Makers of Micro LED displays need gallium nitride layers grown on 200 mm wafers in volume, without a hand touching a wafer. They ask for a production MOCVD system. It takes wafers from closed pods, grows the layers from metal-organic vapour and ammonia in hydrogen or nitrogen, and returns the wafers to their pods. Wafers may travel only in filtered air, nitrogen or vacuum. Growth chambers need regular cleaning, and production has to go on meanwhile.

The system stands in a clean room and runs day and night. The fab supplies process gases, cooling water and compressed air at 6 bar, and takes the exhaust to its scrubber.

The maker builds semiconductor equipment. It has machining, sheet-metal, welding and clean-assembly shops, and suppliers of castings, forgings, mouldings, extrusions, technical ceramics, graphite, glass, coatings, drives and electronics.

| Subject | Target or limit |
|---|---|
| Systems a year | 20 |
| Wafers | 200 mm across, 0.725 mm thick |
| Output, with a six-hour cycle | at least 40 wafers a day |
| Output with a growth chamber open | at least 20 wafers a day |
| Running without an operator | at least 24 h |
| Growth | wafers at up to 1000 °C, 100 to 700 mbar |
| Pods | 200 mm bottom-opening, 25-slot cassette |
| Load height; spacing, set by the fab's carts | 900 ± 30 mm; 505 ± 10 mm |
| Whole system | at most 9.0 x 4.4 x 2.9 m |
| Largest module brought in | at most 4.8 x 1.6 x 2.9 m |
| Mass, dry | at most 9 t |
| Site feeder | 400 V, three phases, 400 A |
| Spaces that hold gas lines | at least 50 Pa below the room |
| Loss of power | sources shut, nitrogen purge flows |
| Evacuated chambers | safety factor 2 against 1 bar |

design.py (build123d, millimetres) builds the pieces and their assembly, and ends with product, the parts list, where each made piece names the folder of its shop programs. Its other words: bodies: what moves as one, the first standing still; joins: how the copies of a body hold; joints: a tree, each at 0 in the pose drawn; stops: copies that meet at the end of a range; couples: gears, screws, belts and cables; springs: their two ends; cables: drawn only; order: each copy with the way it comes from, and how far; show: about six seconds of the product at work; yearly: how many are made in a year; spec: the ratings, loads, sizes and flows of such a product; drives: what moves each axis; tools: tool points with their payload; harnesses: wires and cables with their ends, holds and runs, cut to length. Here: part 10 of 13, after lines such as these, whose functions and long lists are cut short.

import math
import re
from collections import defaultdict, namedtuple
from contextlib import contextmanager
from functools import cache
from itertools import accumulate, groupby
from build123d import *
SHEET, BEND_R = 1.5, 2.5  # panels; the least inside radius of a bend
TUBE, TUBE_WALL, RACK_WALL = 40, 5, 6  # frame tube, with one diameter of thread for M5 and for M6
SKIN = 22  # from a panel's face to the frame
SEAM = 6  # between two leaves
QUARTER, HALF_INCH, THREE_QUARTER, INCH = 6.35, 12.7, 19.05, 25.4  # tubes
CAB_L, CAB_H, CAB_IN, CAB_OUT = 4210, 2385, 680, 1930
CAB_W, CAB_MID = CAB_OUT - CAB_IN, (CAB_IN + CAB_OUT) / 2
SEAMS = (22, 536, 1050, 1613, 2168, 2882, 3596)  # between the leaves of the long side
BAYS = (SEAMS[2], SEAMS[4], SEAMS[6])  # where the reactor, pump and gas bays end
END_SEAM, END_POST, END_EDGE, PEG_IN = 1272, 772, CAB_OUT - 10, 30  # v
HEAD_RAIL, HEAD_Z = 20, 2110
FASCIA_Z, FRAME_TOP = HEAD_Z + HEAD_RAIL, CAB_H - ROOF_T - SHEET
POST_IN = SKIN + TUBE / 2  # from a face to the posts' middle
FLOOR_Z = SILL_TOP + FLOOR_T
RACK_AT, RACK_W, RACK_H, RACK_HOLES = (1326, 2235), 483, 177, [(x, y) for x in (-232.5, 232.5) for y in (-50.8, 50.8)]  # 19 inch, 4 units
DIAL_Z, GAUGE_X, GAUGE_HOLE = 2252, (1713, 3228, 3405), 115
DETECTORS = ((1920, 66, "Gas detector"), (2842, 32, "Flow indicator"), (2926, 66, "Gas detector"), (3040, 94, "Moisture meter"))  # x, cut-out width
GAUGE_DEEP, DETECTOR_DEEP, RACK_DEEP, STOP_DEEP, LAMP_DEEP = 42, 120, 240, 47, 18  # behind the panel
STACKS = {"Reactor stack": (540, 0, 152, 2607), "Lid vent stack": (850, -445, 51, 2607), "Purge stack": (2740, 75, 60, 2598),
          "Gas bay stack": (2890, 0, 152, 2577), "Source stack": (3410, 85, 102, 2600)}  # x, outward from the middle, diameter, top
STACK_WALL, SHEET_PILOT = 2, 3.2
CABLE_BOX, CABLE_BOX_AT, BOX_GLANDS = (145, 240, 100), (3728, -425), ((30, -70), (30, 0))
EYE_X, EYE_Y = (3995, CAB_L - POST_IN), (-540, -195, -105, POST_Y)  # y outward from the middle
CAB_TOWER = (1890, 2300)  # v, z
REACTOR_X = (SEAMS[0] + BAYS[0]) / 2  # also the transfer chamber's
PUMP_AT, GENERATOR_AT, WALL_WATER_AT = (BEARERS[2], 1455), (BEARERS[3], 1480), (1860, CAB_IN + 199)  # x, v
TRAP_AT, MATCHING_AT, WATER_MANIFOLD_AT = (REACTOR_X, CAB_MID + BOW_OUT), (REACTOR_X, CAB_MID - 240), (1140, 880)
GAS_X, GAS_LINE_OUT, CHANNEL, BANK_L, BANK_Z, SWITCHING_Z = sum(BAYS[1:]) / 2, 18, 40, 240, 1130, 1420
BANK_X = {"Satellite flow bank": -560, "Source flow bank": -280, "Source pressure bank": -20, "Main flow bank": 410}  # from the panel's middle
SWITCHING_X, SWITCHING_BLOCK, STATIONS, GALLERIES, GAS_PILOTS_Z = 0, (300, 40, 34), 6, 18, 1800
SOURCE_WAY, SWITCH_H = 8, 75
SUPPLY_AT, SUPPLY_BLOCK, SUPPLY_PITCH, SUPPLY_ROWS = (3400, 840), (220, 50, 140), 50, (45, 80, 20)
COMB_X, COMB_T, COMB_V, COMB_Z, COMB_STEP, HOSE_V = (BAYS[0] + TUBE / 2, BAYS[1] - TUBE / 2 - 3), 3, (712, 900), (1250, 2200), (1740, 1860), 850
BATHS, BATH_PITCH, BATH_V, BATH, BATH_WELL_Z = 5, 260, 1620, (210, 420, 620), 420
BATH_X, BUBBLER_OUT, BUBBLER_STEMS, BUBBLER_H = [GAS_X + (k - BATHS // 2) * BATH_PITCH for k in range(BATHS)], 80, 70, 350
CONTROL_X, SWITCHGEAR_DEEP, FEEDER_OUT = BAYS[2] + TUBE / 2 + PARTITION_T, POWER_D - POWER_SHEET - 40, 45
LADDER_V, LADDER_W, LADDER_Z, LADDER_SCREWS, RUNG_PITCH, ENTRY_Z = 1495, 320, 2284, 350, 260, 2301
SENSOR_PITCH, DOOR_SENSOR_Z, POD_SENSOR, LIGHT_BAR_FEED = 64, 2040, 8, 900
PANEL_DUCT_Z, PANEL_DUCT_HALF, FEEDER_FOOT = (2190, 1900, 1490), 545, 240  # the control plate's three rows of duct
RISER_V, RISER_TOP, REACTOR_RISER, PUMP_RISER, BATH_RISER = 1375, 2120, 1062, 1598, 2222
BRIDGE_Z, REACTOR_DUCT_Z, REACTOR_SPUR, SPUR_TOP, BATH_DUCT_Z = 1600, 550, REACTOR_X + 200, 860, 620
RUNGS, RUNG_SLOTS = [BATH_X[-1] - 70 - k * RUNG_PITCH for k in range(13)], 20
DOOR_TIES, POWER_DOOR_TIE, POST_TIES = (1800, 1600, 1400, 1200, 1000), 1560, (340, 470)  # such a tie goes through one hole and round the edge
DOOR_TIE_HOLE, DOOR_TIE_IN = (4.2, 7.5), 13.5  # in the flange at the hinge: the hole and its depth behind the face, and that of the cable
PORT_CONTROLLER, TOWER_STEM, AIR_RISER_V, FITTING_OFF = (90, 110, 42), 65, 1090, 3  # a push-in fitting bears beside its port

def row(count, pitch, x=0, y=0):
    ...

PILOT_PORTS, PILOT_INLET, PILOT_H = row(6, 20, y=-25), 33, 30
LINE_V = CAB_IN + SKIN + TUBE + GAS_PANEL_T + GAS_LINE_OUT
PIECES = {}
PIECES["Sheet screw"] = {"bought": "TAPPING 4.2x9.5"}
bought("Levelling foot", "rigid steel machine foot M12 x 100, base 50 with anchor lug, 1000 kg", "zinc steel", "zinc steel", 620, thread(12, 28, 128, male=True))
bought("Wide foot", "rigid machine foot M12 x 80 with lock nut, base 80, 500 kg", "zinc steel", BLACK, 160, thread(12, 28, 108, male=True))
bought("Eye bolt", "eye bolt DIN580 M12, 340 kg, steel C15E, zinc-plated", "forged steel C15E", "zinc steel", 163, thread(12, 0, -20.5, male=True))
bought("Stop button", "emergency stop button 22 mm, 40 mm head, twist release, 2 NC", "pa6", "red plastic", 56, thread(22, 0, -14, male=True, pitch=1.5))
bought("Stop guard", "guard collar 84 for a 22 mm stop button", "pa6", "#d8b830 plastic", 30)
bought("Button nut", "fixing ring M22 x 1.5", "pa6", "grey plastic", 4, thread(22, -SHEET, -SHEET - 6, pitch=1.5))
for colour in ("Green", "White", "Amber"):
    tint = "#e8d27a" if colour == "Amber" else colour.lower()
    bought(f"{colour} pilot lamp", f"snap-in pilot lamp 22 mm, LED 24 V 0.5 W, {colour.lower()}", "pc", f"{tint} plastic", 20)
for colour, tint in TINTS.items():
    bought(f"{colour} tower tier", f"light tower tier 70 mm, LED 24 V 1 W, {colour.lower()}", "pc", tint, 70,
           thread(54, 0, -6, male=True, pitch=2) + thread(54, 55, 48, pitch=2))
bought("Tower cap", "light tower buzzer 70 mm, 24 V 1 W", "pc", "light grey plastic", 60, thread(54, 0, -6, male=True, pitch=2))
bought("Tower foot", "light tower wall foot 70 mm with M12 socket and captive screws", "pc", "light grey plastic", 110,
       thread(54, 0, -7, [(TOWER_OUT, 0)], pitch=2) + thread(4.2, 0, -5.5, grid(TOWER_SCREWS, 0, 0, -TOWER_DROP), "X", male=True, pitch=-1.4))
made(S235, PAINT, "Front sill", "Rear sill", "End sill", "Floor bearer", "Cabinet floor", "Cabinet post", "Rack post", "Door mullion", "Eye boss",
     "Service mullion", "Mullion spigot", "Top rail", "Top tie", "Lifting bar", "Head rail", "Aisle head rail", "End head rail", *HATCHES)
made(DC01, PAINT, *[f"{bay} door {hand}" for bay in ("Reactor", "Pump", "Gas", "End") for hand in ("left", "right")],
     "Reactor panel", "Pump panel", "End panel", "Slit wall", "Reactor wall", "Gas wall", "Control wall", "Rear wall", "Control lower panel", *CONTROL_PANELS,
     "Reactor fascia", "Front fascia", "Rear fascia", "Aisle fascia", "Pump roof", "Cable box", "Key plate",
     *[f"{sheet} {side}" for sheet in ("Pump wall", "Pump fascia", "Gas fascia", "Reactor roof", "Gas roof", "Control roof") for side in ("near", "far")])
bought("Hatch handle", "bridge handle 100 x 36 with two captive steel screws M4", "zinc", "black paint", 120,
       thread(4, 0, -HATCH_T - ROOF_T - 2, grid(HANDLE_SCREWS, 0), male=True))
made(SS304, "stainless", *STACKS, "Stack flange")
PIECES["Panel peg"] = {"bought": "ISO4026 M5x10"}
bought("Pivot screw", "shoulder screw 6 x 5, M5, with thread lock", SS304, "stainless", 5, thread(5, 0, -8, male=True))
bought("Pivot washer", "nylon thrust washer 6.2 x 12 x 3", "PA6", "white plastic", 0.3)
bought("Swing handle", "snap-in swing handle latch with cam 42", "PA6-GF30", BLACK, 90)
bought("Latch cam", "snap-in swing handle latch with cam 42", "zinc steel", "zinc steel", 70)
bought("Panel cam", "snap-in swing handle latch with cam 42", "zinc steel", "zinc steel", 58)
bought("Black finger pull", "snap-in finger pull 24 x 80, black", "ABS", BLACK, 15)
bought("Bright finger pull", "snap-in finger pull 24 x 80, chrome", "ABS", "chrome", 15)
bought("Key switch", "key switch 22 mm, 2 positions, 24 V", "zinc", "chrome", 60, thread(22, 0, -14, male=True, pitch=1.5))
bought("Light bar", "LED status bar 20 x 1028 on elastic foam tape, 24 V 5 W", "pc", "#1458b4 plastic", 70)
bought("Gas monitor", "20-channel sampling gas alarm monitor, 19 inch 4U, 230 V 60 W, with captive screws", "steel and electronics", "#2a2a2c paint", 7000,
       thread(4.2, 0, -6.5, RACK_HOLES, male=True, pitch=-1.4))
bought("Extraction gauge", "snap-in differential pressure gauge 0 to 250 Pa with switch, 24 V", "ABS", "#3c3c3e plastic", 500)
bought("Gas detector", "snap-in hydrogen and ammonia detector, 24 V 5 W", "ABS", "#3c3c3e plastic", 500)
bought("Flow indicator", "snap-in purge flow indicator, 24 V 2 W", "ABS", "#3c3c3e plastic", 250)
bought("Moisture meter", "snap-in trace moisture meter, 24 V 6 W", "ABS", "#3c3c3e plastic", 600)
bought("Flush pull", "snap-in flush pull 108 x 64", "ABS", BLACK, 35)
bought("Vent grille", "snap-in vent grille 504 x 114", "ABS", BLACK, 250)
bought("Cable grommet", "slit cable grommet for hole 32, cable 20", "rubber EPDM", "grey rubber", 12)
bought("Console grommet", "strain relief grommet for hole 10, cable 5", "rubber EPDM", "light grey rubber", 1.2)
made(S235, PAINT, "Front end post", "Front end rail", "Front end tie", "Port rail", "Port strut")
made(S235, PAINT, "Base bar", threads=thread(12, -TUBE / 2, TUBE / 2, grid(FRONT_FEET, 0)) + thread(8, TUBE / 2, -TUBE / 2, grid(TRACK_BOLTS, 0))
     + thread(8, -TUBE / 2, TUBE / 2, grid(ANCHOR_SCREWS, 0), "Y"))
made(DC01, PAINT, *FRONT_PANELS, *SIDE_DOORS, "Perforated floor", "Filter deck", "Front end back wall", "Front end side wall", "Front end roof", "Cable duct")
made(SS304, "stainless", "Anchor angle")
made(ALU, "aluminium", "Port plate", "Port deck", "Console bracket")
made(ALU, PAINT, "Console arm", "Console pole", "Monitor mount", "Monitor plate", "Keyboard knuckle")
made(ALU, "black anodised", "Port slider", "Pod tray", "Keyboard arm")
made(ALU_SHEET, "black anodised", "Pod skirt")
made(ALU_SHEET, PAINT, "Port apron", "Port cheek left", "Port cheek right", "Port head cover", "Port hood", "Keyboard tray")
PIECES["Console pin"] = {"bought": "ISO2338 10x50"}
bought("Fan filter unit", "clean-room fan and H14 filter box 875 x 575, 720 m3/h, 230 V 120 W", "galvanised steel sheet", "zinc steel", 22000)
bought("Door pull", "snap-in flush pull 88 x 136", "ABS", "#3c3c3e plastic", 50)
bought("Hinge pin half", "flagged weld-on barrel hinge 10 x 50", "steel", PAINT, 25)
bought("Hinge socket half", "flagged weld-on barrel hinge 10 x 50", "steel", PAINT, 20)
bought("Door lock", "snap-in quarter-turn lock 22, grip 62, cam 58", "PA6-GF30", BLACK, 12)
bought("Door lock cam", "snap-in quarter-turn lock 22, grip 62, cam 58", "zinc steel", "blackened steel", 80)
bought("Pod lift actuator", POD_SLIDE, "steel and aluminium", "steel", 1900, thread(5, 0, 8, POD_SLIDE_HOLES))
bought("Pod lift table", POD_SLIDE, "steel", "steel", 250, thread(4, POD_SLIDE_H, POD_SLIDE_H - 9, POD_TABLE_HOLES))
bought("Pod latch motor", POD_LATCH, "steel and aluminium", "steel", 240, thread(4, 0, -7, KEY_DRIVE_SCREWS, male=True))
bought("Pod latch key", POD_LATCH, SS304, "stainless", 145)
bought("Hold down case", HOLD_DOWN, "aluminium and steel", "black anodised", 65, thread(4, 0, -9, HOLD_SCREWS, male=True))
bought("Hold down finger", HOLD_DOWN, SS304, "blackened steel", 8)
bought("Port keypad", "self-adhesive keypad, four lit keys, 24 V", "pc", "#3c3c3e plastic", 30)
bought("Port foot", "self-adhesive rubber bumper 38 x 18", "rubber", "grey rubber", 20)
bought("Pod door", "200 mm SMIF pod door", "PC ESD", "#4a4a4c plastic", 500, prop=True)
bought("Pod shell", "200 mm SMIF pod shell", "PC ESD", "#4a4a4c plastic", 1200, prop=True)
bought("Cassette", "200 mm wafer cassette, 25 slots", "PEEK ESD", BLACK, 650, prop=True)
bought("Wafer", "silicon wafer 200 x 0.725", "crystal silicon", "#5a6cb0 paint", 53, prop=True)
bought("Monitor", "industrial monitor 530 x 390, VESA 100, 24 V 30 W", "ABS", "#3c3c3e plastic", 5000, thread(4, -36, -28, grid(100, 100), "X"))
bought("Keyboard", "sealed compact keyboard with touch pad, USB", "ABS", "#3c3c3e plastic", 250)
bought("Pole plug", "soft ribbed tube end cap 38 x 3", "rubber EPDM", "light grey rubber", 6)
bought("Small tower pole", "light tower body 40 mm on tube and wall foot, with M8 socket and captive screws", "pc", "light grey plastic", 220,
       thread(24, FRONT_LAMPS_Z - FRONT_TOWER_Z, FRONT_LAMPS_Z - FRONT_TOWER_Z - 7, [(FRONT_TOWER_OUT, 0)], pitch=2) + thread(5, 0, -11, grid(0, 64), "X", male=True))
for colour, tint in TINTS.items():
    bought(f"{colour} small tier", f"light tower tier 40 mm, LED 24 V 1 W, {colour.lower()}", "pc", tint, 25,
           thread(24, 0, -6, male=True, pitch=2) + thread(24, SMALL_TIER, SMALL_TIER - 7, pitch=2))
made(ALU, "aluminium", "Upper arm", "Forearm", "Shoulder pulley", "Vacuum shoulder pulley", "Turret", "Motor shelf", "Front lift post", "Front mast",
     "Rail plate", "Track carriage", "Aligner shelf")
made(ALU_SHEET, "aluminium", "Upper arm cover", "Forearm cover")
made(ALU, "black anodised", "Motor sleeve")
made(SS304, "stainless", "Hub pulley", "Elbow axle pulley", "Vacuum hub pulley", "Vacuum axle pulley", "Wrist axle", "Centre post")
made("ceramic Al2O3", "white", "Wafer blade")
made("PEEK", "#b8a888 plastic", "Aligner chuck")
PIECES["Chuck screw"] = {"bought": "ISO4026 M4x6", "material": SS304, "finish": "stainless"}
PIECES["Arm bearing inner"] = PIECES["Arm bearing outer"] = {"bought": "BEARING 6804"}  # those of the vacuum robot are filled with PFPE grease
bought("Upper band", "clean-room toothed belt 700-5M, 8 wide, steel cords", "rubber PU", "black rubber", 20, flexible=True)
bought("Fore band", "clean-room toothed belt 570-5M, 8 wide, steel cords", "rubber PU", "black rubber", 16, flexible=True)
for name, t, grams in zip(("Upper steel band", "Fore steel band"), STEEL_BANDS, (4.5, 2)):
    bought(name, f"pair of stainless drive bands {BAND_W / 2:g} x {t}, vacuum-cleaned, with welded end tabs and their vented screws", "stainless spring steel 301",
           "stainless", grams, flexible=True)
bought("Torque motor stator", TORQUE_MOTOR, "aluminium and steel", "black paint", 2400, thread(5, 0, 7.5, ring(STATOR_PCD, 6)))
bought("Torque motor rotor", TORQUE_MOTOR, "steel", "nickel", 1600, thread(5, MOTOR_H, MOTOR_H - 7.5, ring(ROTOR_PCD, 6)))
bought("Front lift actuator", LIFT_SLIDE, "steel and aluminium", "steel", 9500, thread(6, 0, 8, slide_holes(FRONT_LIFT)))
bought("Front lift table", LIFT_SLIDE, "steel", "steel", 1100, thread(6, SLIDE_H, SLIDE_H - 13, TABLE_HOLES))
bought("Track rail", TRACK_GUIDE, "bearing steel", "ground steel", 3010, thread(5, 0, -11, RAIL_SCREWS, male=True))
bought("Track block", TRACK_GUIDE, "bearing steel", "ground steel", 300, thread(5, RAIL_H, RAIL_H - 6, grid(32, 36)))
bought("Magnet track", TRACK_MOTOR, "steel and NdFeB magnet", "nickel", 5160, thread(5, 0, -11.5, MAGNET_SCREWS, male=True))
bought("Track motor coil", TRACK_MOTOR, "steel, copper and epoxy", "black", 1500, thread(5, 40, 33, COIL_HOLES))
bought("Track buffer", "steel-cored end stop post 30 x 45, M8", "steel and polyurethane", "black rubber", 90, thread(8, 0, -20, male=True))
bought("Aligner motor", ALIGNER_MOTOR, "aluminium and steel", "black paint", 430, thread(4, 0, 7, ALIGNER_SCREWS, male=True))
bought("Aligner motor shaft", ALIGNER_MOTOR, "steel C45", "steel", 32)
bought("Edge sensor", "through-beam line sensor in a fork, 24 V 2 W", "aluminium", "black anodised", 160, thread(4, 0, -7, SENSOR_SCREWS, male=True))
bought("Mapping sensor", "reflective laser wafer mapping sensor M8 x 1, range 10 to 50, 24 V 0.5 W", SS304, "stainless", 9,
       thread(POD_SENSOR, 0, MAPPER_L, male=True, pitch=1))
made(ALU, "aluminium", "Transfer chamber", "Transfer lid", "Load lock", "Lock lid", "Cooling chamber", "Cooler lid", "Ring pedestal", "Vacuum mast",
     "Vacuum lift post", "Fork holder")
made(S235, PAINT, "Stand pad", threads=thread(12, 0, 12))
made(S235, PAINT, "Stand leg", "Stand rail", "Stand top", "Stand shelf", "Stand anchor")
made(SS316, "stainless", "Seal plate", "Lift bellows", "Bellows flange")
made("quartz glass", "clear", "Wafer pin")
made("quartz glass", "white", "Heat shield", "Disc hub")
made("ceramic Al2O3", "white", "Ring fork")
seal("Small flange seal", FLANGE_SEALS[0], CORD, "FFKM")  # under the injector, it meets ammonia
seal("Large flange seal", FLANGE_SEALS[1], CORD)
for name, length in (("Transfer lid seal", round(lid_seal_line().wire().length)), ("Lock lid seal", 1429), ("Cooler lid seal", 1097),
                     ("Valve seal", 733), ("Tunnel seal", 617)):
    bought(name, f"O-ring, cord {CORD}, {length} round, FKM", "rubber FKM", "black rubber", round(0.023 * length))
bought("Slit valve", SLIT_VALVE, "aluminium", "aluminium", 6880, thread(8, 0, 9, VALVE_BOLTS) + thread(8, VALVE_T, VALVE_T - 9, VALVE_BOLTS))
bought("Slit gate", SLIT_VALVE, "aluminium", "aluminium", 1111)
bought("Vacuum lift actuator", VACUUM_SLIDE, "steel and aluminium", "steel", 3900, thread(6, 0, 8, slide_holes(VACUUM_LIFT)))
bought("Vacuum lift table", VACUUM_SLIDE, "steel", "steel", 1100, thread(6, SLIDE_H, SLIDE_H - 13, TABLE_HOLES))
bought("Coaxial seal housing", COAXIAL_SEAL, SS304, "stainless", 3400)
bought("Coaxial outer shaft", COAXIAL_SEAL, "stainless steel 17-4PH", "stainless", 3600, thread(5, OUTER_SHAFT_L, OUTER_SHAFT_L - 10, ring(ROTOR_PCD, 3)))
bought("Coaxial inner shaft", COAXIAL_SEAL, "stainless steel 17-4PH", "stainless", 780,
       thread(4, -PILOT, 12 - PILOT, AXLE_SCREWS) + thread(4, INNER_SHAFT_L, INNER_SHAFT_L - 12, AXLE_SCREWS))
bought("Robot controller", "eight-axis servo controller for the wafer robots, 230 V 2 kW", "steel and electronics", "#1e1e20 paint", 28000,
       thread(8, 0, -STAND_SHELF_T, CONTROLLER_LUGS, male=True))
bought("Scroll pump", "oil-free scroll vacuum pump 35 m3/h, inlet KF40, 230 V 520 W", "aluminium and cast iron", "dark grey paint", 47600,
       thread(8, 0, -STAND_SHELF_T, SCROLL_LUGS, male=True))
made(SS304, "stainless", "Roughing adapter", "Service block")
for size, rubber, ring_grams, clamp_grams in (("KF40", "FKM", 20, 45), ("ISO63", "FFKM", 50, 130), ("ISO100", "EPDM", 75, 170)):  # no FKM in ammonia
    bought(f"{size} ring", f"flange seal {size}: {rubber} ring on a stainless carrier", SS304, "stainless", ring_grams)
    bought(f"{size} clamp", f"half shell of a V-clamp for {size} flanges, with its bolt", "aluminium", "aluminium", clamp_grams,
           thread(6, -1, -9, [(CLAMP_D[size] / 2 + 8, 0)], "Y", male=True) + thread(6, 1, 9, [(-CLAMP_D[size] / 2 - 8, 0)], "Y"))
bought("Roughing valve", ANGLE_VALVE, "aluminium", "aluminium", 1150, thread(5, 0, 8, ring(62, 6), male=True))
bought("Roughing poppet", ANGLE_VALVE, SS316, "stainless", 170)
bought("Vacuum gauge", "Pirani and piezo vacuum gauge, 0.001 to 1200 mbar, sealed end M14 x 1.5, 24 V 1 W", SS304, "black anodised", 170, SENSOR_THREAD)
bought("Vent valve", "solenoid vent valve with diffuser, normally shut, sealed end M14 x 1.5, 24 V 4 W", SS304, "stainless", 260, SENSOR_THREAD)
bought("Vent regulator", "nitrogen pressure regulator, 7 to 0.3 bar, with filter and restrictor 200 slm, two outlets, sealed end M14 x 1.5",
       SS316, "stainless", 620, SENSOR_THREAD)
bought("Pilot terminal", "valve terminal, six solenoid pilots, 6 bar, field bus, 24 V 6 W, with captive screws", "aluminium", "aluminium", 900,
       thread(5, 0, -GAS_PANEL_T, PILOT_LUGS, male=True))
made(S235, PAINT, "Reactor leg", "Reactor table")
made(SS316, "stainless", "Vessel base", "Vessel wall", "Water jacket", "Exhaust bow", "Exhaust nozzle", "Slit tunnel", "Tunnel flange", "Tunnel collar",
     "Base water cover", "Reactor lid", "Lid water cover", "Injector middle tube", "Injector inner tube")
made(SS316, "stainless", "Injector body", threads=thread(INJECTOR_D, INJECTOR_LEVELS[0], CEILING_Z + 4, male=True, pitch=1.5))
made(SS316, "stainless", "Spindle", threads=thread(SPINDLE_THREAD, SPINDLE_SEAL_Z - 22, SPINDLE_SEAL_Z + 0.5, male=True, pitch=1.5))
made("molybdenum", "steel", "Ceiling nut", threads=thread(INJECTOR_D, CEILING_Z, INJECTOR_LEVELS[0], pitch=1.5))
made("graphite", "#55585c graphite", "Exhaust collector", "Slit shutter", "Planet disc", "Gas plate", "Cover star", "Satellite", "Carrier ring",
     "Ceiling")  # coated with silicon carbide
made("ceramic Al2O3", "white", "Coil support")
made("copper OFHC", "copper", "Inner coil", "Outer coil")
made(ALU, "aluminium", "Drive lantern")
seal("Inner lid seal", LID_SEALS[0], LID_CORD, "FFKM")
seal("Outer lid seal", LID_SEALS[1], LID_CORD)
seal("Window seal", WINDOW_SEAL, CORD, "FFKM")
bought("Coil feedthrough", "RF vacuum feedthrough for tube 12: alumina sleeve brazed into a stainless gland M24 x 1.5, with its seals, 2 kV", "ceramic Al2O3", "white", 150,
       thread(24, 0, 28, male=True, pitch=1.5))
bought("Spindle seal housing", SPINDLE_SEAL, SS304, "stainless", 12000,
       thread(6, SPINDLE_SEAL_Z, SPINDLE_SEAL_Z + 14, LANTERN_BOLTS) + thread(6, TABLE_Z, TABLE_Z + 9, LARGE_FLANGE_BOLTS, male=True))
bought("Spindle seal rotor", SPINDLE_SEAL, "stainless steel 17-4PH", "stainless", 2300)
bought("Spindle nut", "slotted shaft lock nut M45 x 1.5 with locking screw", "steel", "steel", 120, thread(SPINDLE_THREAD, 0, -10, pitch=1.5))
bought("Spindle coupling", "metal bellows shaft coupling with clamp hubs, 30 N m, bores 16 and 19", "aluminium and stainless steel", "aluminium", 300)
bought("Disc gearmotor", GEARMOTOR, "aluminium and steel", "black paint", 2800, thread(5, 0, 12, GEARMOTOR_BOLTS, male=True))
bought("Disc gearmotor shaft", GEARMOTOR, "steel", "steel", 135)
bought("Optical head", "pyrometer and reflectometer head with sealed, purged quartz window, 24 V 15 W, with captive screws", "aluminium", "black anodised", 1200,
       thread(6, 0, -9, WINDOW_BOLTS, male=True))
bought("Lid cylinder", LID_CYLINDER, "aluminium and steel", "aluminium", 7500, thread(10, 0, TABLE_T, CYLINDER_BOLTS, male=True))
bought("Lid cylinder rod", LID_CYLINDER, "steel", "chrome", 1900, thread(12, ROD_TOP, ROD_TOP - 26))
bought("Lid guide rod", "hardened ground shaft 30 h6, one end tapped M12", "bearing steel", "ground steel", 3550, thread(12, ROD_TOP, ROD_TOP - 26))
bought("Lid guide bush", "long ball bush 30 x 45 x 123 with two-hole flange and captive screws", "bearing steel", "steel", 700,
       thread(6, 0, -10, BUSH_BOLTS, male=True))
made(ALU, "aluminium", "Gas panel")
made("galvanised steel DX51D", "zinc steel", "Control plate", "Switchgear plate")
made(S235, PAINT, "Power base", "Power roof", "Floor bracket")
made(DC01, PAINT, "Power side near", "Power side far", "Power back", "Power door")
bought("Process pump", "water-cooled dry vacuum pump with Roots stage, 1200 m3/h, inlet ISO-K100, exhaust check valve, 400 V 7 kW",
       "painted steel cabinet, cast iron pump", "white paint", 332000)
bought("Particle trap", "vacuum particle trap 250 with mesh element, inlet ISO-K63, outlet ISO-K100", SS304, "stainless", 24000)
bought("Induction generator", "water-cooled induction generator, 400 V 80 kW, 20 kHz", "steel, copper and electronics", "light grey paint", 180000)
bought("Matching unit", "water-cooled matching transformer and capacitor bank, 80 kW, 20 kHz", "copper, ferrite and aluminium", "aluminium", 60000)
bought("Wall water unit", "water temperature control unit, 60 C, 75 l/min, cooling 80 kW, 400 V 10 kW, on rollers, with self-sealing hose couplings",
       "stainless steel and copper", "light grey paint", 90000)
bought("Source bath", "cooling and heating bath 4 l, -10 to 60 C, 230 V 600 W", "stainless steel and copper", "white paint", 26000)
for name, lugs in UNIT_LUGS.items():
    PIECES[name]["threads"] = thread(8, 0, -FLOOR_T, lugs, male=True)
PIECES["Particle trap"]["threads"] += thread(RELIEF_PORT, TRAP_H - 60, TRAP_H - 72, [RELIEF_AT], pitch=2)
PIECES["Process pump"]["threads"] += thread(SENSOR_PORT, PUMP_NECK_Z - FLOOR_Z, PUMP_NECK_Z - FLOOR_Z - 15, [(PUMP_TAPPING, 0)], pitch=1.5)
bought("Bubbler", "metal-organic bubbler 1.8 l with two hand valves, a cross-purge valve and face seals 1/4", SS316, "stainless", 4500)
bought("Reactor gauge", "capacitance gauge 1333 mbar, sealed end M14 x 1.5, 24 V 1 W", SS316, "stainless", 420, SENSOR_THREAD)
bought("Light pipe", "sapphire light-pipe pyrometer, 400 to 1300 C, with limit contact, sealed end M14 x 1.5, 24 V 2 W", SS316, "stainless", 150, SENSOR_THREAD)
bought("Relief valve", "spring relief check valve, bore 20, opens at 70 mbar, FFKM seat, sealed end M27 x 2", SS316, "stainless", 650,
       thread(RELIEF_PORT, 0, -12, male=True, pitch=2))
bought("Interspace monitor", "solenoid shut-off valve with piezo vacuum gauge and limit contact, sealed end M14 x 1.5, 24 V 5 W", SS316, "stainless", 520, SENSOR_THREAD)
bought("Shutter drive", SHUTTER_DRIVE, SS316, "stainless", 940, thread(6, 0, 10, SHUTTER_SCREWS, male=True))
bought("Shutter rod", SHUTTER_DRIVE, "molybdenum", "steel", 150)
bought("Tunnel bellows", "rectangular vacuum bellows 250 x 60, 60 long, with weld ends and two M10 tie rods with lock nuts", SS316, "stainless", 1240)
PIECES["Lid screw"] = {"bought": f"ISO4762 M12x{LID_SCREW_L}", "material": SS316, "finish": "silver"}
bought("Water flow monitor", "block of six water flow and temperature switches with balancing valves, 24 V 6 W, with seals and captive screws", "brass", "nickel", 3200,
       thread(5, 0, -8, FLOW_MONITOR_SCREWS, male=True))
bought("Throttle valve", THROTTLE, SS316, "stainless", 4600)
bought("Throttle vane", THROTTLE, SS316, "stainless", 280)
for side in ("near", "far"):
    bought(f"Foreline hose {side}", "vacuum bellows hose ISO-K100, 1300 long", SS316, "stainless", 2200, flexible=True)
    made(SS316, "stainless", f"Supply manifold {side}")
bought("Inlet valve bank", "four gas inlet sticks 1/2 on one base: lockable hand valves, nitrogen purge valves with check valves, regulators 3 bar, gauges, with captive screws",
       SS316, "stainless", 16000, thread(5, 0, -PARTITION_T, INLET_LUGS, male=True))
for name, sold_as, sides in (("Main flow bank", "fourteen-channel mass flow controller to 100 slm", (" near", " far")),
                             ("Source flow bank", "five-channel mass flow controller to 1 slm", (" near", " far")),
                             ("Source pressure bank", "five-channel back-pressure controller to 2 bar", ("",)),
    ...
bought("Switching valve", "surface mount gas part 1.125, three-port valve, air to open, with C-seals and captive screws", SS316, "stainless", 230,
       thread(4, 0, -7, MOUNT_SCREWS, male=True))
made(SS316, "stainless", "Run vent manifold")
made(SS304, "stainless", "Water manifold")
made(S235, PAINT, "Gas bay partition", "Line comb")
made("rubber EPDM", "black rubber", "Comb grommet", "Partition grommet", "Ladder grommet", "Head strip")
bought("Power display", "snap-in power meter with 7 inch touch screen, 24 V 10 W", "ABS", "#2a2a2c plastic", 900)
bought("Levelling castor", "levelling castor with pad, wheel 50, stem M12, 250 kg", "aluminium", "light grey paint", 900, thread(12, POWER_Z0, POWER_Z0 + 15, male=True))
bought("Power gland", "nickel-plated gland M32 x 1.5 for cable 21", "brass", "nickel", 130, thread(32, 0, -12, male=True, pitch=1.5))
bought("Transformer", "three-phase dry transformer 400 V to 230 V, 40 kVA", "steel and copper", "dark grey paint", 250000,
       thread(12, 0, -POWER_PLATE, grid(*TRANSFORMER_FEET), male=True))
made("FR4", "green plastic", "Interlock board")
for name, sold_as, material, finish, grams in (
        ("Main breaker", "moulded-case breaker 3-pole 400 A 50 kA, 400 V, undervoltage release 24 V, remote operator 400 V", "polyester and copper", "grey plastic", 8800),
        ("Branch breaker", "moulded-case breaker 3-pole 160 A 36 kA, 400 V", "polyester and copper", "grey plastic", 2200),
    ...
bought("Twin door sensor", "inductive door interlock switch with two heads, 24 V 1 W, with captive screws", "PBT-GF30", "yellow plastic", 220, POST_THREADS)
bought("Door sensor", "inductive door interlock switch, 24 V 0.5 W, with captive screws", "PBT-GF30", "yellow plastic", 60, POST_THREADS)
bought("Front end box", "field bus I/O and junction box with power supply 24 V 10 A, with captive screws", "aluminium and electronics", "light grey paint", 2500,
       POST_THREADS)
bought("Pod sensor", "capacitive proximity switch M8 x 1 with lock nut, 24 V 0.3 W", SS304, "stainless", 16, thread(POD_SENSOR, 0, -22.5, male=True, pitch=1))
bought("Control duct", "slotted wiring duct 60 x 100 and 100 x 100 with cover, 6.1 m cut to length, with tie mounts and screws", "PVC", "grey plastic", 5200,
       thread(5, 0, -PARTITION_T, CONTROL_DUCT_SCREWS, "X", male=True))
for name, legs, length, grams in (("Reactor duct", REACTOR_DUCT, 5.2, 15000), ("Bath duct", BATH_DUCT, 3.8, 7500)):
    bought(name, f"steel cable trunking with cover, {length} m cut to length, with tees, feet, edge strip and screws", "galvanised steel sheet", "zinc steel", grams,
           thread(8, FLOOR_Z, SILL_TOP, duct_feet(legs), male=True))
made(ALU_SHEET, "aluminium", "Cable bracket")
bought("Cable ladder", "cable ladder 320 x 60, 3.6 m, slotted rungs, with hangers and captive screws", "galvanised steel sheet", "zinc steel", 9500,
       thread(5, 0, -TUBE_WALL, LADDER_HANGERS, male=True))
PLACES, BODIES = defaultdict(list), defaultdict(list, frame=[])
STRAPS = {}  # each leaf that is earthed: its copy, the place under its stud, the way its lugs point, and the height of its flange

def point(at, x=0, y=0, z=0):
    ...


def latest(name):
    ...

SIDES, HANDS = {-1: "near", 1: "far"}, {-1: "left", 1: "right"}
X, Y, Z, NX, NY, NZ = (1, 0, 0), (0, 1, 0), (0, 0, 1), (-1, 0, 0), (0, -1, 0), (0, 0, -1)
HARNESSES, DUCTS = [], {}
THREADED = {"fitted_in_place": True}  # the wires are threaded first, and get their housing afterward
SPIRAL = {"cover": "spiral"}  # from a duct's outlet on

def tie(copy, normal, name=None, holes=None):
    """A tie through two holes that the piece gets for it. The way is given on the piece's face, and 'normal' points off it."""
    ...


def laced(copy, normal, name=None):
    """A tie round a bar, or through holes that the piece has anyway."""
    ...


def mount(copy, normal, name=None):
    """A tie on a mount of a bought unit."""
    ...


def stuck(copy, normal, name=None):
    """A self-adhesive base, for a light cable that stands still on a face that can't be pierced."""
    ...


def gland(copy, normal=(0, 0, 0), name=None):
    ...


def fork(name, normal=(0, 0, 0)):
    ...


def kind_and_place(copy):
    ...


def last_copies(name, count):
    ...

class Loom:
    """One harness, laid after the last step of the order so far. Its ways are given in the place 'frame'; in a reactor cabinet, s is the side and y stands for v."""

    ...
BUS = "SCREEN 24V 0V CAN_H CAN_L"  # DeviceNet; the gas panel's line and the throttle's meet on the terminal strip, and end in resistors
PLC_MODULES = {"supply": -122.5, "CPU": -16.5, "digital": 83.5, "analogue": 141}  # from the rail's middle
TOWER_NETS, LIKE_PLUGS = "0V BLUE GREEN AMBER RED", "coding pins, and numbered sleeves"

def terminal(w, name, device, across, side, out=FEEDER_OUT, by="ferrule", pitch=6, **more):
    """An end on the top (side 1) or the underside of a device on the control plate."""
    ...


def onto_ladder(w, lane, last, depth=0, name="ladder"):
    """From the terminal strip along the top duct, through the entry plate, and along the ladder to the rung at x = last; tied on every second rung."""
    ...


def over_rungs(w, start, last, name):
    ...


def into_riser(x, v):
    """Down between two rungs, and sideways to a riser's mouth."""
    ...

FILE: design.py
def wire_mains(s, strip):
    """400 V to pump and wall water unit, 230 V to gas monitor and baths."""
    side = SIDES[s]
    with Loom(f"{side} mains", s) as w:
        w.plug("pump", latest("Process pump"), f"supply {s}", exit=Y)
        w.plug("wall water", latest("Wall water unit"), f"supply {-s}", exit=Y, after=latest("Wall water unit"))
        w.plug("monitor", latest("Gas monitor"), f"supply {s}", after=latest("Gas monitor"))
        strip.land(w, "mains", {"pump": ("three-phase", "PUMP_L1 PUMP_L2 PUMP_L3 PE", 13), "wall water": ("three-phase", "WALL_L1 WALL_L2 WALL_L3 PE", 15),
                                "monitor": ("mains", "MONITOR_L1 MONITOR_L2 PE", 0.3)})
        onto_ladder(w, "mains", RUNGS[6], 12)
        w.lay("ladder", *into_riser(PUMP_RISER, RISER_V + 20), ("z", 900), fork("upper"), ("z", w.at("wall water")[2]), ("y", RISER_V - 85), fork("outlet"), SPIRAL, "wall water")
        w.lay("upper", ("z", w.at("pump")[2]), (*w.at("pump")[:1], RISER_V - 130, w.at("pump")[2]), "pump")
        w.lay("ladder", ("x", 1660), ("z", w.at("monitor")[2]), ("x", w.at("monitor")[0]), "monitor")
    with Loom(f"{side} baths", s) as w:
        names = [w.plug(f"bath {k}", bath, exit=NZ) for k, bath in enumerate(last_copies("Source bath", BATHS), 1)]
        strip.land(w, "baths", {name: ("mains", f"BATHS{k // 2 + 1}_L1 BATHS{k // 2 + 1}_L2 PE", 2.6) for k, name in enumerate(names)})
        onto_ladder(w, "baths", RUNGS[4], -12)
        w.lay("ladder", *into_riser(BATH_RISER + 12, RISER_V + 10), ("z", BATH_DUCT_Z), ("x", BATH_X[0] - 50), fork(names[0] + " fork"))
        for name, after, x in zip(names, names[1:], BATH_X):
            w.lay(name + " fork", ("x", x), name)
            w.lay(name + " fork", ("x", x + BATH_PITCH - 50), *[fork(after + " fork")] if after != names[-1] else [after])


def pipe_pilot_air(s):
    """Hoses in push-in fittings: from the supply manifold to the pilots, and from these to the switching valves."""
    pilots, panel, plate = (latest(name) for name in ("Pilot terminal", "Gas panel", "Control plate"))
    face, middle, wall = LINE_V - GAS_LINE_OUT, GAS_X + SWITCHING_X, BAYS[2] + TUBE / 2
    with Loom(f"{SIDES[s]} pilot air", s) as w:
        w.end("manifold", latest(f"Supply manifold {SIDES[s]}"), "fitting", (SUPPLY_AT[0], SUPPLY_AT[1] + FITTING_OFF, FLOOR_Z + SUPPLY_BLOCK[2]), Z)
        w.end("pilots", pilots, "fitting", (middle, face + PILOT_H, GAS_PILOTS_Z + PILOT_INLET), Y)
        w.lay("manifold", ("z", 300), (SUPPLY_AT[0] + 10, 960, 380), (wall, AIR_RISER_V, 500), *(move for z in range(600, 1900, 300) for move in (("z", z), stuck(plate, NX))),
              ("z", 1920), ("y", 950),
              stuck(plate, NX), ("y", 830), (wall - 70, face, 1920),
              ("x", wall - 160), tie(panel, Y), ("x", middle + 280), tie(panel, Y), ("x", middle + 200), (middle + 90, face + 110, GAS_PILOTS_Z + 70),
              (middle, face + 110, GAS_PILOTS_Z + PILOT_INLET), "pilots")
        w.cable("air 8", "manifold", "pilots")
    with Loom(f"{SIDES[s]} pilot hoses", s) as w:
        valves, out = sorted(last_copies("Switching valve", STATIONS), key=lambda copy: point(kind_and_place(copy)[1])), face + 170
        for k, (valve, (x, y), (station, _)) in enumerate(zip(valves, PILOT_PORTS, row(STATIONS, CHANNEL)), 1):
            w.end(f"pilot {k}", pilots, "fitting", (middle + x, face + PILOT_H, GAS_PILOTS_Z + y), Y)
            w.end(f"valve {k}", valve, "fitting", (middle + station, face + SWITCHING_BLOCK[2] + SWITCH_H, SWITCHING_Z), Y)
            w.cable("air 4", f"pilot {k}", f"valve {k}", "")
            w.lay(f"pilot {k}", ("y", out - 50), (middle, out, GAS_PILOTS_Z - 70), ("z", GAS_PILOTS_Z - 110),
                  *([fork("upper"), SPIRAL, ("z", SWITCHING_Z + 140), fork("lower")] if k == 1 else ["upper"]))
            w.lay("lower", ("z", SWITCHING_Z + 100), (middle + station, out, SWITCHING_Z), f"valve {k}")


def pipe_samples(s):
    """Monitor and detectors draw air from the stacks' throats and from the pump's cover, and the moisture meter vents to a stack. The hoses are tied under the ladder's rungs."""
    ladder, monitor, (pump, gas) = latest("Cable ladder"), latest("Gas monitor"), last_copies("Gas detector", 2)
    (pump_x, _, gas_x, moisture_x), under, inner = (x for x, _, _ in DETECTORS), LADDER_Z - 4, LADDER_V - LADDER_W / 2
    rack, back = (CAB_OUT - RACK_DEEP, RACK_AT[1]), (CAB_OUT - DETECTOR_DEEP, DIAL_Z - 20)
    for name, unit, at, rung in (("Reactor stack", monitor, (RACK_AT[0] - 130, *rack), RUNGS[10]), ("Lid vent stack", monitor, (RACK_AT[0] - 100, *rack), RUNGS[9]),
                                 ("Gas bay stack", gas, (gas_x - 20, *back), RUNGS[1]), ("Source stack", latest("Moisture meter"), (moisture_x + 25, *back), RUNGS[0])):
        with Loom(f"{SIDES[s]} {name.lower()} sample", s) as w:
            (x, y, d, _), stack, (_, v, z) = STACKS[name], latest(name), at
            wall, lane = (x + d / 2 - STACK_WALL, CAB_MID + y), v - (75 if name == "Reactor stack" else 100)
            w.end("unit", unit, "fitting", at, NY, after=unit)
            w.end("throat", None, "open", (wall[0] - QUARTER / 2 - 0.5, wall[1], CAB_H + 70), NZ)
            across = [(RUNGS[9] + 70, lane, under), ("x", RUNGS[9]), laced(ladder, NZ), ("x", rung)] if name == "Reactor stack" else [(rung, lane, z), (rung, 1560, under)]
            onward = {"Lid vent stack": [(BAYS[0] - TUBE / 2, inner - 130, FRAME_TOP - TUBE / 2), ("y", 1120), stuck(last_copies("Top tie", 4)[1], NX), ("y", wall[1] + 60),
                                         (wall[0] + 80, wall[1], under), ("x", wall[0])],
                      "Source stack": [(rung, inner - 40, CAB_H - 25), (*wall, CAB_H - 25)]}.get(name, [(*wall, under)])
            w.lay("unit", ("y", lane), *across, ("y", 1520), laced(ladder, NZ), ("y", inner + 45), laced(ladder, NZ), ("y", inner - 40), *onward, ("z", CAB_H + 35),
                  stuck(stack, NX, "stack"), radius=35)
            w.lay("stack", "throat")
            w.cable("sample", "unit", "throat")
        HARNESSES[-1]["holds"]["stack"]["after"] = stack
    with Loom(f"{SIDES[s]} pump sample", s, after=latest("Process pump")) as w:  # before the generator stands beside the duct
        duct, x, face = latest("Reactor duct"), PUMP_RISER + 25, RISER_V + 75
        w.end("unit", pump, "fitting", (pump_x, *back), NY, after=pump)
        w.end("pump", latest("Process pump"), "fitting", (PUMP_AT[0] + 175, 1660, FLOOR_Z + 450), Z)
        w.lay("unit", ("y", 1730), (RUNGS[6], 1700, DIAL_Z - 20), (RUNGS[6], 1610, under), ("y", 1560), laced(ladder, NZ, "ladder"), ("y", 1520), (x, face + 40, 2150), (x, face, 2070),
              *(move for z in range(2020, 800, -230) for move in (("z", z), mount(duct, Y))), ("z", 820), (*w.at("pump")[:2], 660), "pump", radius=35)
        w.cable("sample", "unit", "pump")
    HARNESSES[-1]["holds"]["ladder"]["after"] = ladder

def wire_gas_panel(s, strip):
    """Bus and 24 V go from bank to bank. The pilots' valves draw through the interlock board."""
    side, panel = SIDES[s], latest("Gas panel")
    banks = [latest(name if name in PIECES else f"{name} {side}") for name in BANK_X]
    watts = [int(re.search(r"(\d+) W", PIECES[kind_and_place(bank)[0]]["bought"])[1]) for bank in banks]
    supply = "GAS_24V - 0V -"
    with Loom(f"{side} gas panel", s) as w:
        w.plug("bus", banks[0], f"bus {s}")
        w.plug("supply", banks[0], f"supply {s}")
        w.plug("pilots", latest("Pilot terminal"), f"side {s}")
        strip.land(w, "gas panel", {"bus": ("bus", BUS, 0.3), "supply": ("supply", supply, sum(watts) / 24), "pilots": ("control", "24V 0V CAN_H CAN_L SOURCES 0V", 0.25)})
        onto_ladder(w, "gas panel", RUNGS[4], 0)
        x, (_, _, level), face = BATH_RISER - 12, w.at("pilots"), LINE_V - GAS_LINE_OUT
        partition, wall = latest("Gas bay partition"), COMB_X[1] + COMB_T

        def to_partition(z, name=None):
            return ("z", z), ("y", RISER_V - 60), (wall, 1200, z), ("y", 1150), stuck(partition, X, name)

        w.lay("ladder", *into_riser(x, RISER_V - 8), ("z", level + 130), fork("upper"), ("z", BANK_Z + 60), fork("lower"), SPIRAL, *to_partition(BANK_Z, "partition"))
        for name in ("bus", "supply"):
            w.lay("partition", ("y", 1100), (w.at(name)[0], 1000, BANK_Z), name)
        w.lay("upper", *to_partition(level + 70), ("y", 880), stuck(partition, X), ("y", 810), (x + 20, face, level + 70), ("x", x + 100), tie(panel, Y), ("x", x + 380),
              tie(panel, Y), ("x", x + 420), (x + 500, w.at("pilots")[1], level), "pilots")
    pipe_pilot_air(s)
    for k, (a, b) in enumerate(zip(banks, banks[1:]), 1):
        for name, kind, nets, amps, bow in (("bus", "bus", BUS, 0.3, 50), ("supply", "supply", supply, sum(watts[k:]) / 24, 90)):
            with Loom(f"{side} bank {name} {k}", s) as w:
                w.lay(w.plug("out", a, f"{name} {-s}"), ("y", w.at("out")[1] + bow), w.plug("in", b, f"{name} {s}"), radius=bow)
                w.cable(kind, "out", "in", nets, amps)


def wire_reactor_signals(s, strip):
    """The instruments and small drives of reactor and pump bay, and the control lines of generator, pump and wall water unit."""
    floor = latest("Cabinet floor")
    with Loom(f"{SIDES[s]} reactor signals", s) as w:
        for name, kind in (("throttle", "Throttle valve"), ("gauge", "Reactor gauge"), ("light pipe", "Light pipe"), ("shutter", "Shutter drive"), ("interspace", "Interspace monitor")):
            w.plug(name, latest(kind), f"side {s}" if name == "throttle" else None)
        w.plug("water", latest("Water flow monitor"))
        w.plug("head", latest("Optical head"), f"side {-s}")
        w.plug("generator", latest("Induction generator"), "control")
        w.plug("pump", latest("Process pump"), f"control {s}", exit=Y)
        w.plug("wall water", latest("Wall water unit"), f"control {-s}", exit=Y, after=latest("Wall water unit"))
        strip.land(w, "reactor", {
            "throttle": ("bus", BUS, 1.7), "gauge": ("analogue", "24V PRESSURE 0V SIGNAL_0", 0.05), "light pipe": ("control", "24V 0V DISC_HEAT SIGNAL_0 FUSED OVERHEAT", 0.1),
            "shutter": ("control", "SHUTTER_A+ SHUTTER_A- SHUTTER_B+ SHUTTER_B- 24V SHUTTER_UP SHUTTER_DOWN", 0.5),
            "interspace": ("control", "24V 0V INTERSPACE SIGNAL_0 INTERSPACE_OPEN GAS_3 GAS", 0.2), "water": ("control", "24V 0V WATER_HEAT SIGNAL_0 FUSED WATER_1", 0.25),
            "head": ("flexing", "24V 0V HEAD_TX+ HEAD_TX- HEAD_RX+ HEAD_RX- DISC_INDEX", 0.65), "generator": ("control",
                                                                                                              "POWER_SET POWER_IS SIGNAL_0 GENERATOR_ON GENERATOR_OK 0V", 0.05),
            "pump": ("sensor", "24V PUMP_OK 0V PUMP_RUN", 0.05), "wall water": ("sensor 5", "WATER_1 WATER 0V WALL_RUN WALL_OK", 0.05)})
        onto_ladder(w, "reactor", RUNGS[6], 0)
        x, v, z = PUMP_RISER + 5, RISER_V + 13, REACTOR_DUCT_Z + 20
        over_rungs(w, "ladder", RUNGS[12], "over lid")
        _, hv, hz = w.at("head")
        w.lay("over lid", ("x", 110), ("z", 2000), (200, hv, hz), 40, "head", radius=90)
        w.lay("ladder", *into_riser(x, RISER_V + 52), ("z", 2000), (x, v, BRIDGE_Z + 200), ("z", BRIDGE_Z + 60), fork("bridge"))
        gx, gv, _ = w.at("generator")
        w.lay("bridge", ("z", 1560), (x + 120, gv, 1480), ("x", gx), "generator")
        w.lay("bridge", ("z", 1020), fork("neck"), ("z", w.at("interspace")[2]), ("y", RISER_V - 85), fork("outlet"), SPIRAL, ("y", w.at("interspace")[1]), "interspace")
        w.lay("neck", ("z", w.at("wall water")[2] + 50), fork("wall"), ("z", w.at("wall water")[2]), "wall water")
        w.lay("wall", ("z", w.at("pump")[2]), ("y", RISER_V - 90), "pump")
        w.lay("bridge", ("z", BRIDGE_Z), ("x", REACTOR_RISER), ("z", z + 70), fork("foot"), ("z", z), ("x", REACTOR_SPUR + 60), fork("spur"))
        wx, wv, wz = w.at("water")
        w.lay("foot", ("z", FLOOR_Z + 50), ("x", wx - 45), (wx - 45, 1250, FLOOR_Z), ("y", 1150), tie(floor, Z), ("y", 1090), (wx - 45, 1060, FLOOR_Z + 50), (wx - 45, wv, wz), "water")
        w.lay("spur", ("x", w.at("throttle")[0]), "throttle")
        (gx, gv, gz), (px, pv, pz), (_, sv, sz), matching = w.at("gauge"), w.at("light pipe"), w.at("shutter"), latest("Matching unit")
        face, back, level, across = REACTOR_X + 170, MATCHING_AT[1] + 150, SPUR_TOP + 50, SPUR_TOP - 45
        w.lay("spur", ("x", REACTOR_SPUR), ("z", across - 50), fork("branch"), SPIRAL, ("z", level), (face, 1260, level), ("y", 1200), mount(matching, X, "matching"))
        w.lay("matching", ("y", 1090), mount(matching, X), ("y", sv + 50), ("z", sz), "shutter")
        w.lay("branch", ("z", across), (face, back + 40, across), (face - 50, back, across), ("x", face - 80), mount(matching, Y), ("x", REACTOR_X - 130), ("z", level + 20),
              mount(matching, Y, "back"))
        if gx > REACTOR_X:
            w.lay("branch", ("z", SPUR_TOP + 40), (gx, gv, gz - 50), "gauge")
            w.lay("back", ("z", level + 80), (px, pv, pz - 25), "light pipe")
        else:
            w.lay("back", ("z", level + 60), (gx, gv, gz - 50), "gauge")
            w.lay("matching", ("y", pv - 10), ("z", level + 70), (px, pv, pz - 40), "light pipe")


def wire_guards(s, strip):
    """Door switches, stop button, key, light bar and the fascia's instruments. The contacts of each guard lie in series, by bridges on the strip."""
    side, door, sensors = SIDES[s], STRAPS[f"{SIDES[s]} pump door"][0], len(PLACES["Twin door sensor"])
    rail, end_tie, bar_plug = last_copies("Top rail", 2)[0], last_copies("Top tie", 4)[0], (LIGHT_BAR_FEED, CAB_OUT - 80, HEAD_Z + HEAD_RAIL / 2)
    chain = {guard: ["FUSED", *(f"{guard}_{k}" for k in range(1, count)), guard] for guard, count in (("DOORS", 5), ("EXTRACTION", 3), ("GAS", 4))}

    def contact(guard, k, more=""):
        return f"24V {chain[guard][k]} 0V {chain[guard][k + 1]} {more}"

    with Loom(f"{side} light bar", s, after=latest("Light bar")) as w:
        w.end("bar", latest("Light bar"), "lead", (LIGHT_BAR_FEED, CAB_OUT - SKIN + HEAD_RAIL, bar_plug[2]), NY)
        w.lay("bar", w.coupling("plug", 2, bar_plug, Y, X, f"{side} guards.light bar", **THREADED))
        w.cable("fine", "plug", "bar", "BAR_24V 0V", 0.2)
    with Loom(f"{side} guards", s) as w:
        loads, gauges, detectors = {}, len(PLACES["Extraction gauge"]) - len(GAUGE_X), len(PLACES["Gas detector"]) - 2
        for k in range(4):
            loads[w.plug(f"door {k + 1}", f"Twin door sensor-{sensors - 4 + k}", exit=Z)] = "sensor", contact("DOORS", k), 0.05
        for k in range(len(GAUGE_X)):
            loads[w.plug(f"extraction {k + 1}", f"Extraction gauge-{gauges + k + 1}")] = "sensor", contact("EXTRACTION", k), 0.05
        for k in (1, 2):
            loads[w.plug(f"detector {k}", f"Gas detector-{detectors + k}")] = "sensor 5", contact("GAS", k, f"GAS_LEVEL{k}"), 0.2
        loads[w.plug("purge", latest("Flow indicator"))] = "sensor", "24V - 0V PURGE_OK", 0.1
        loads[w.plug("moisture", latest("Moisture meter"))] = "sensor", "24V MOISTURE 0V SIGNAL_0", 0.25
        loads[w.plug("monitor", latest("Gas monitor"), f"alarm {s}")] = "sensor", "FUSED GAS_1 24V MONITOR_OK", 0.05
        loads[w.plug("stop", latest("Stop button"))] = "door", "FUSED STOP STOP_IN STOP_OUT", 0.05
        loads[w.plug("key", latest("Key switch"), f"side {s}")] = "door", "24V SERVICE_KEY", 0.05
        for name in loads:
            w.ends[name].update({"keyed": "numbered sleeves"} if name.startswith("door") else {} if name in ("stop", "key") else {"keyed": "numbered sleeves",
                                                                                                                                  "after": w.ends[name]["on"]})
        loads[w.coupling("light bar", 2, bar_plug, NY, X, f"{side} light bar.plug", after=latest("Light bar"))] = "fine", "BAR_24V 0V", 0.2
        strip.land(w, "guards", loads)
        onto_ladder(w, "guards", RUNGS[0] + 115, 12, "start")
        start, beyond, below = "start", LADDER_V + LADDER_W / 2 + 35, LADDER_Z - 34
        for name in sorted((name for name in loads if name not in ("key", "door 4")), key=lambda name: -w.at(name)[0]):
            x, v, z = w.at(name)
            leave = {"stop": 2090, "monitor": x - 40, "door 1": x + 100, "door 2": x + 85, "light bar": x + 60}.get(name, x)
            if w.at(start)[0] > leave + 55:
                over_rungs(w, start, leave + 40, f"to {name}")
                start = f"to {name}"
            under_rail = ("x", leave), ("z", below), ("y", beyond)
            if name == "stop":
                flange, axis = SEAMS[4] - SEAM / 2 - SHEET, CAB_OUT - DOOR_TIE_IN
                w.lay(start, ("x", leave), ("z", below), ("y", 1760), (COMB_X[1], 1850, 2200), ("z", 2130), tie(latest("Gas bay partition"), NX), ("z", 2080),
                      (COMB_X[1] - 15, axis - 5, 1980),
                      (flange, axis, DOOR_TIES[0] + 60), ("z", DOOR_TIES[0]), 10, laced(door, NX, "hinge"), ("z", 1770), (x + 30, CAB_OUT - SHEET, 1720), ("z", 1690), stuck(door, NY),
                      ("z", 1660), (x + 15, v - 35, z + 40), (x, v - 35, z), name)
                w.lay("hinge", *(move for z in DOOR_TIES[1:] for move in (("z", z), 0.2, laced(door, NX))), ("z", w.at("key")[2] + 40), (w.at("key")[0] + 40, *w.at("key")[1:]), "key")
            elif name == "monitor":
                w.lay(start, ("x", leave), ("z", z + 50), ("y", v - 40), ("z", z), name)
            elif name == "door 3":
                w.lay(start, *under_rail, (x, 1780, 2165), (x, CAB_OUT - SKIN - TUBE, 2165), ("z", 2120), stuck(latest("Door mullion"), NY), ("z", 2102), (x, v, z + 25), name)
            elif name.startswith(("door", "light")):
                w.lay(start, *[4] * (name == "light bar"), *under_rail, (leave, CAB_OUT - POST_IN, FRAME_TOP - TUBE), ("x", leave - 30), stuck(rail, NZ),
                      ("x", x + 12 + 28 * (name == "door 2")),
                      (x, v - 40 * (name == "light bar"), z + 150), name)
            else:
                w.lay(start, *under_rail, (x, v - 25, z), name)
        over_rungs(w, start, RUNGS[12], "end")
        x, level = POST_IN + TUBE / 2, FRAME_TOP - TUBE / 2
        w.lay("end", ("x", 150), (x, 1560, level), ("y", 1520), stuck(end_tie, X), ("y", 1320), stuck(end_tie, X), ("y", END_SEAM), (w.at("door 4")[0], END_SEAM, 2200), "door 4")
    with Loom(f"{side} control bay", s) as w:
        bar, under = last_copies("Lifting bar", 2)[0], FRAME_TOP - TUBE
        w.plug("door 5", latest("Twin door sensor"))
        w.plug("tower", latest("Tower foot"), after=latest("Tower foot"))
        strip.land(w, "control bay", {"door 5": ("sensor", contact("DOORS", 4), 0.05), "tower": ("signal", TOWER_NETS + " BUZZER", 0.2)})
        x, v = CONTROL_X + 20, CAB_OUT - POST_IN
        w.lay("strip", ("z", PANEL_DUCT_Z[0] - 15), ("y", 1100), (x, 1200, PANEL_DUCT_Z[0] - 15), ("y", v - 40), ("z", 2260), (x + 60, v, under), ("x", x + 120), stuck(rail, NZ),
              ("x", 3900), stuck(rail, NZ, "corner"), ("x", 3930), (4000, v, CAB_TOWER[1]), "tower")
        w.lay("corner", ("x", 3930), (EYE_X[0], v - 60, under - 15), (EYE_X[0], 1760, under), ("y", 1700), stuck(bar, NZ), ("y", 1420), stuck(bar, NZ), ("y", 1390),
              (4040, w.at("door 5")[1], 2200), ("z", DOOR_SENSOR_Z), "door 5")

def wire_site_links(s, strip):
    """The site's cables come in through the roof's box: 230 V; and, in one conduit, Ethernet and the loop through all stop buttons."""
    (feed, link), top = sorted(last_copies("Cable grommet", 2), key=lambda copy: s * point(kind_and_place(copy)[1])[1]), CAB_H + CABLE_BOX[2]
    for group, grommet, loads in (("site 230 V", feed, ("feed", "AUX_L1 AUX_L2 AUX_L3 PE", 16)), ("site link", link, ("link", "STOP_IN STOP_OUT", 0.2))):
        with Loom(f"{SIDES[s]} {group}", s) as w:
            x, v, _ = w.spot(point(kind_and_place(grommet)[1]))
            w.end("site", None, "open", (x, v, top + 19), NZ)
            strip.land(w, group, {"site": loads})
            cover = {"cover": "conduit 16"} if grommet == link else {}
            w.lay("site", ("z", top), gland(grommet, name="box"), **cover)
            px, pv, _ = w.at("strip")
            if grommet == feed:
                w.lay("box", ("z", top - 60), (px, pv, PANEL_DUCT_Z[0] + 20), "strip")
            else:
                w.lay("box", ("z", top - 60), (px + 20, pv, PANEL_DUCT_Z[0] + 80), ("z", PANEL_DUCT_Z[0] + 45), cover, fork("parting"), (px, pv, PANEL_DUCT_Z[0] - 30), "strip")
                terminal(w, "CPU", "Controller rail", PLC_MODULES["CPU"] - 40, 1, 60, "RJ45")
                w.lay("parting", ("z", PANEL_DUCT_Z[0]), ("y", CAB_MID - PANEL_DUCT_HALF), ("z", PANEL_DUCT_Z[1]), ("y", w.at("CPU")[1]), "CPU")
                w.cable("ethernet", "site", "CPU")
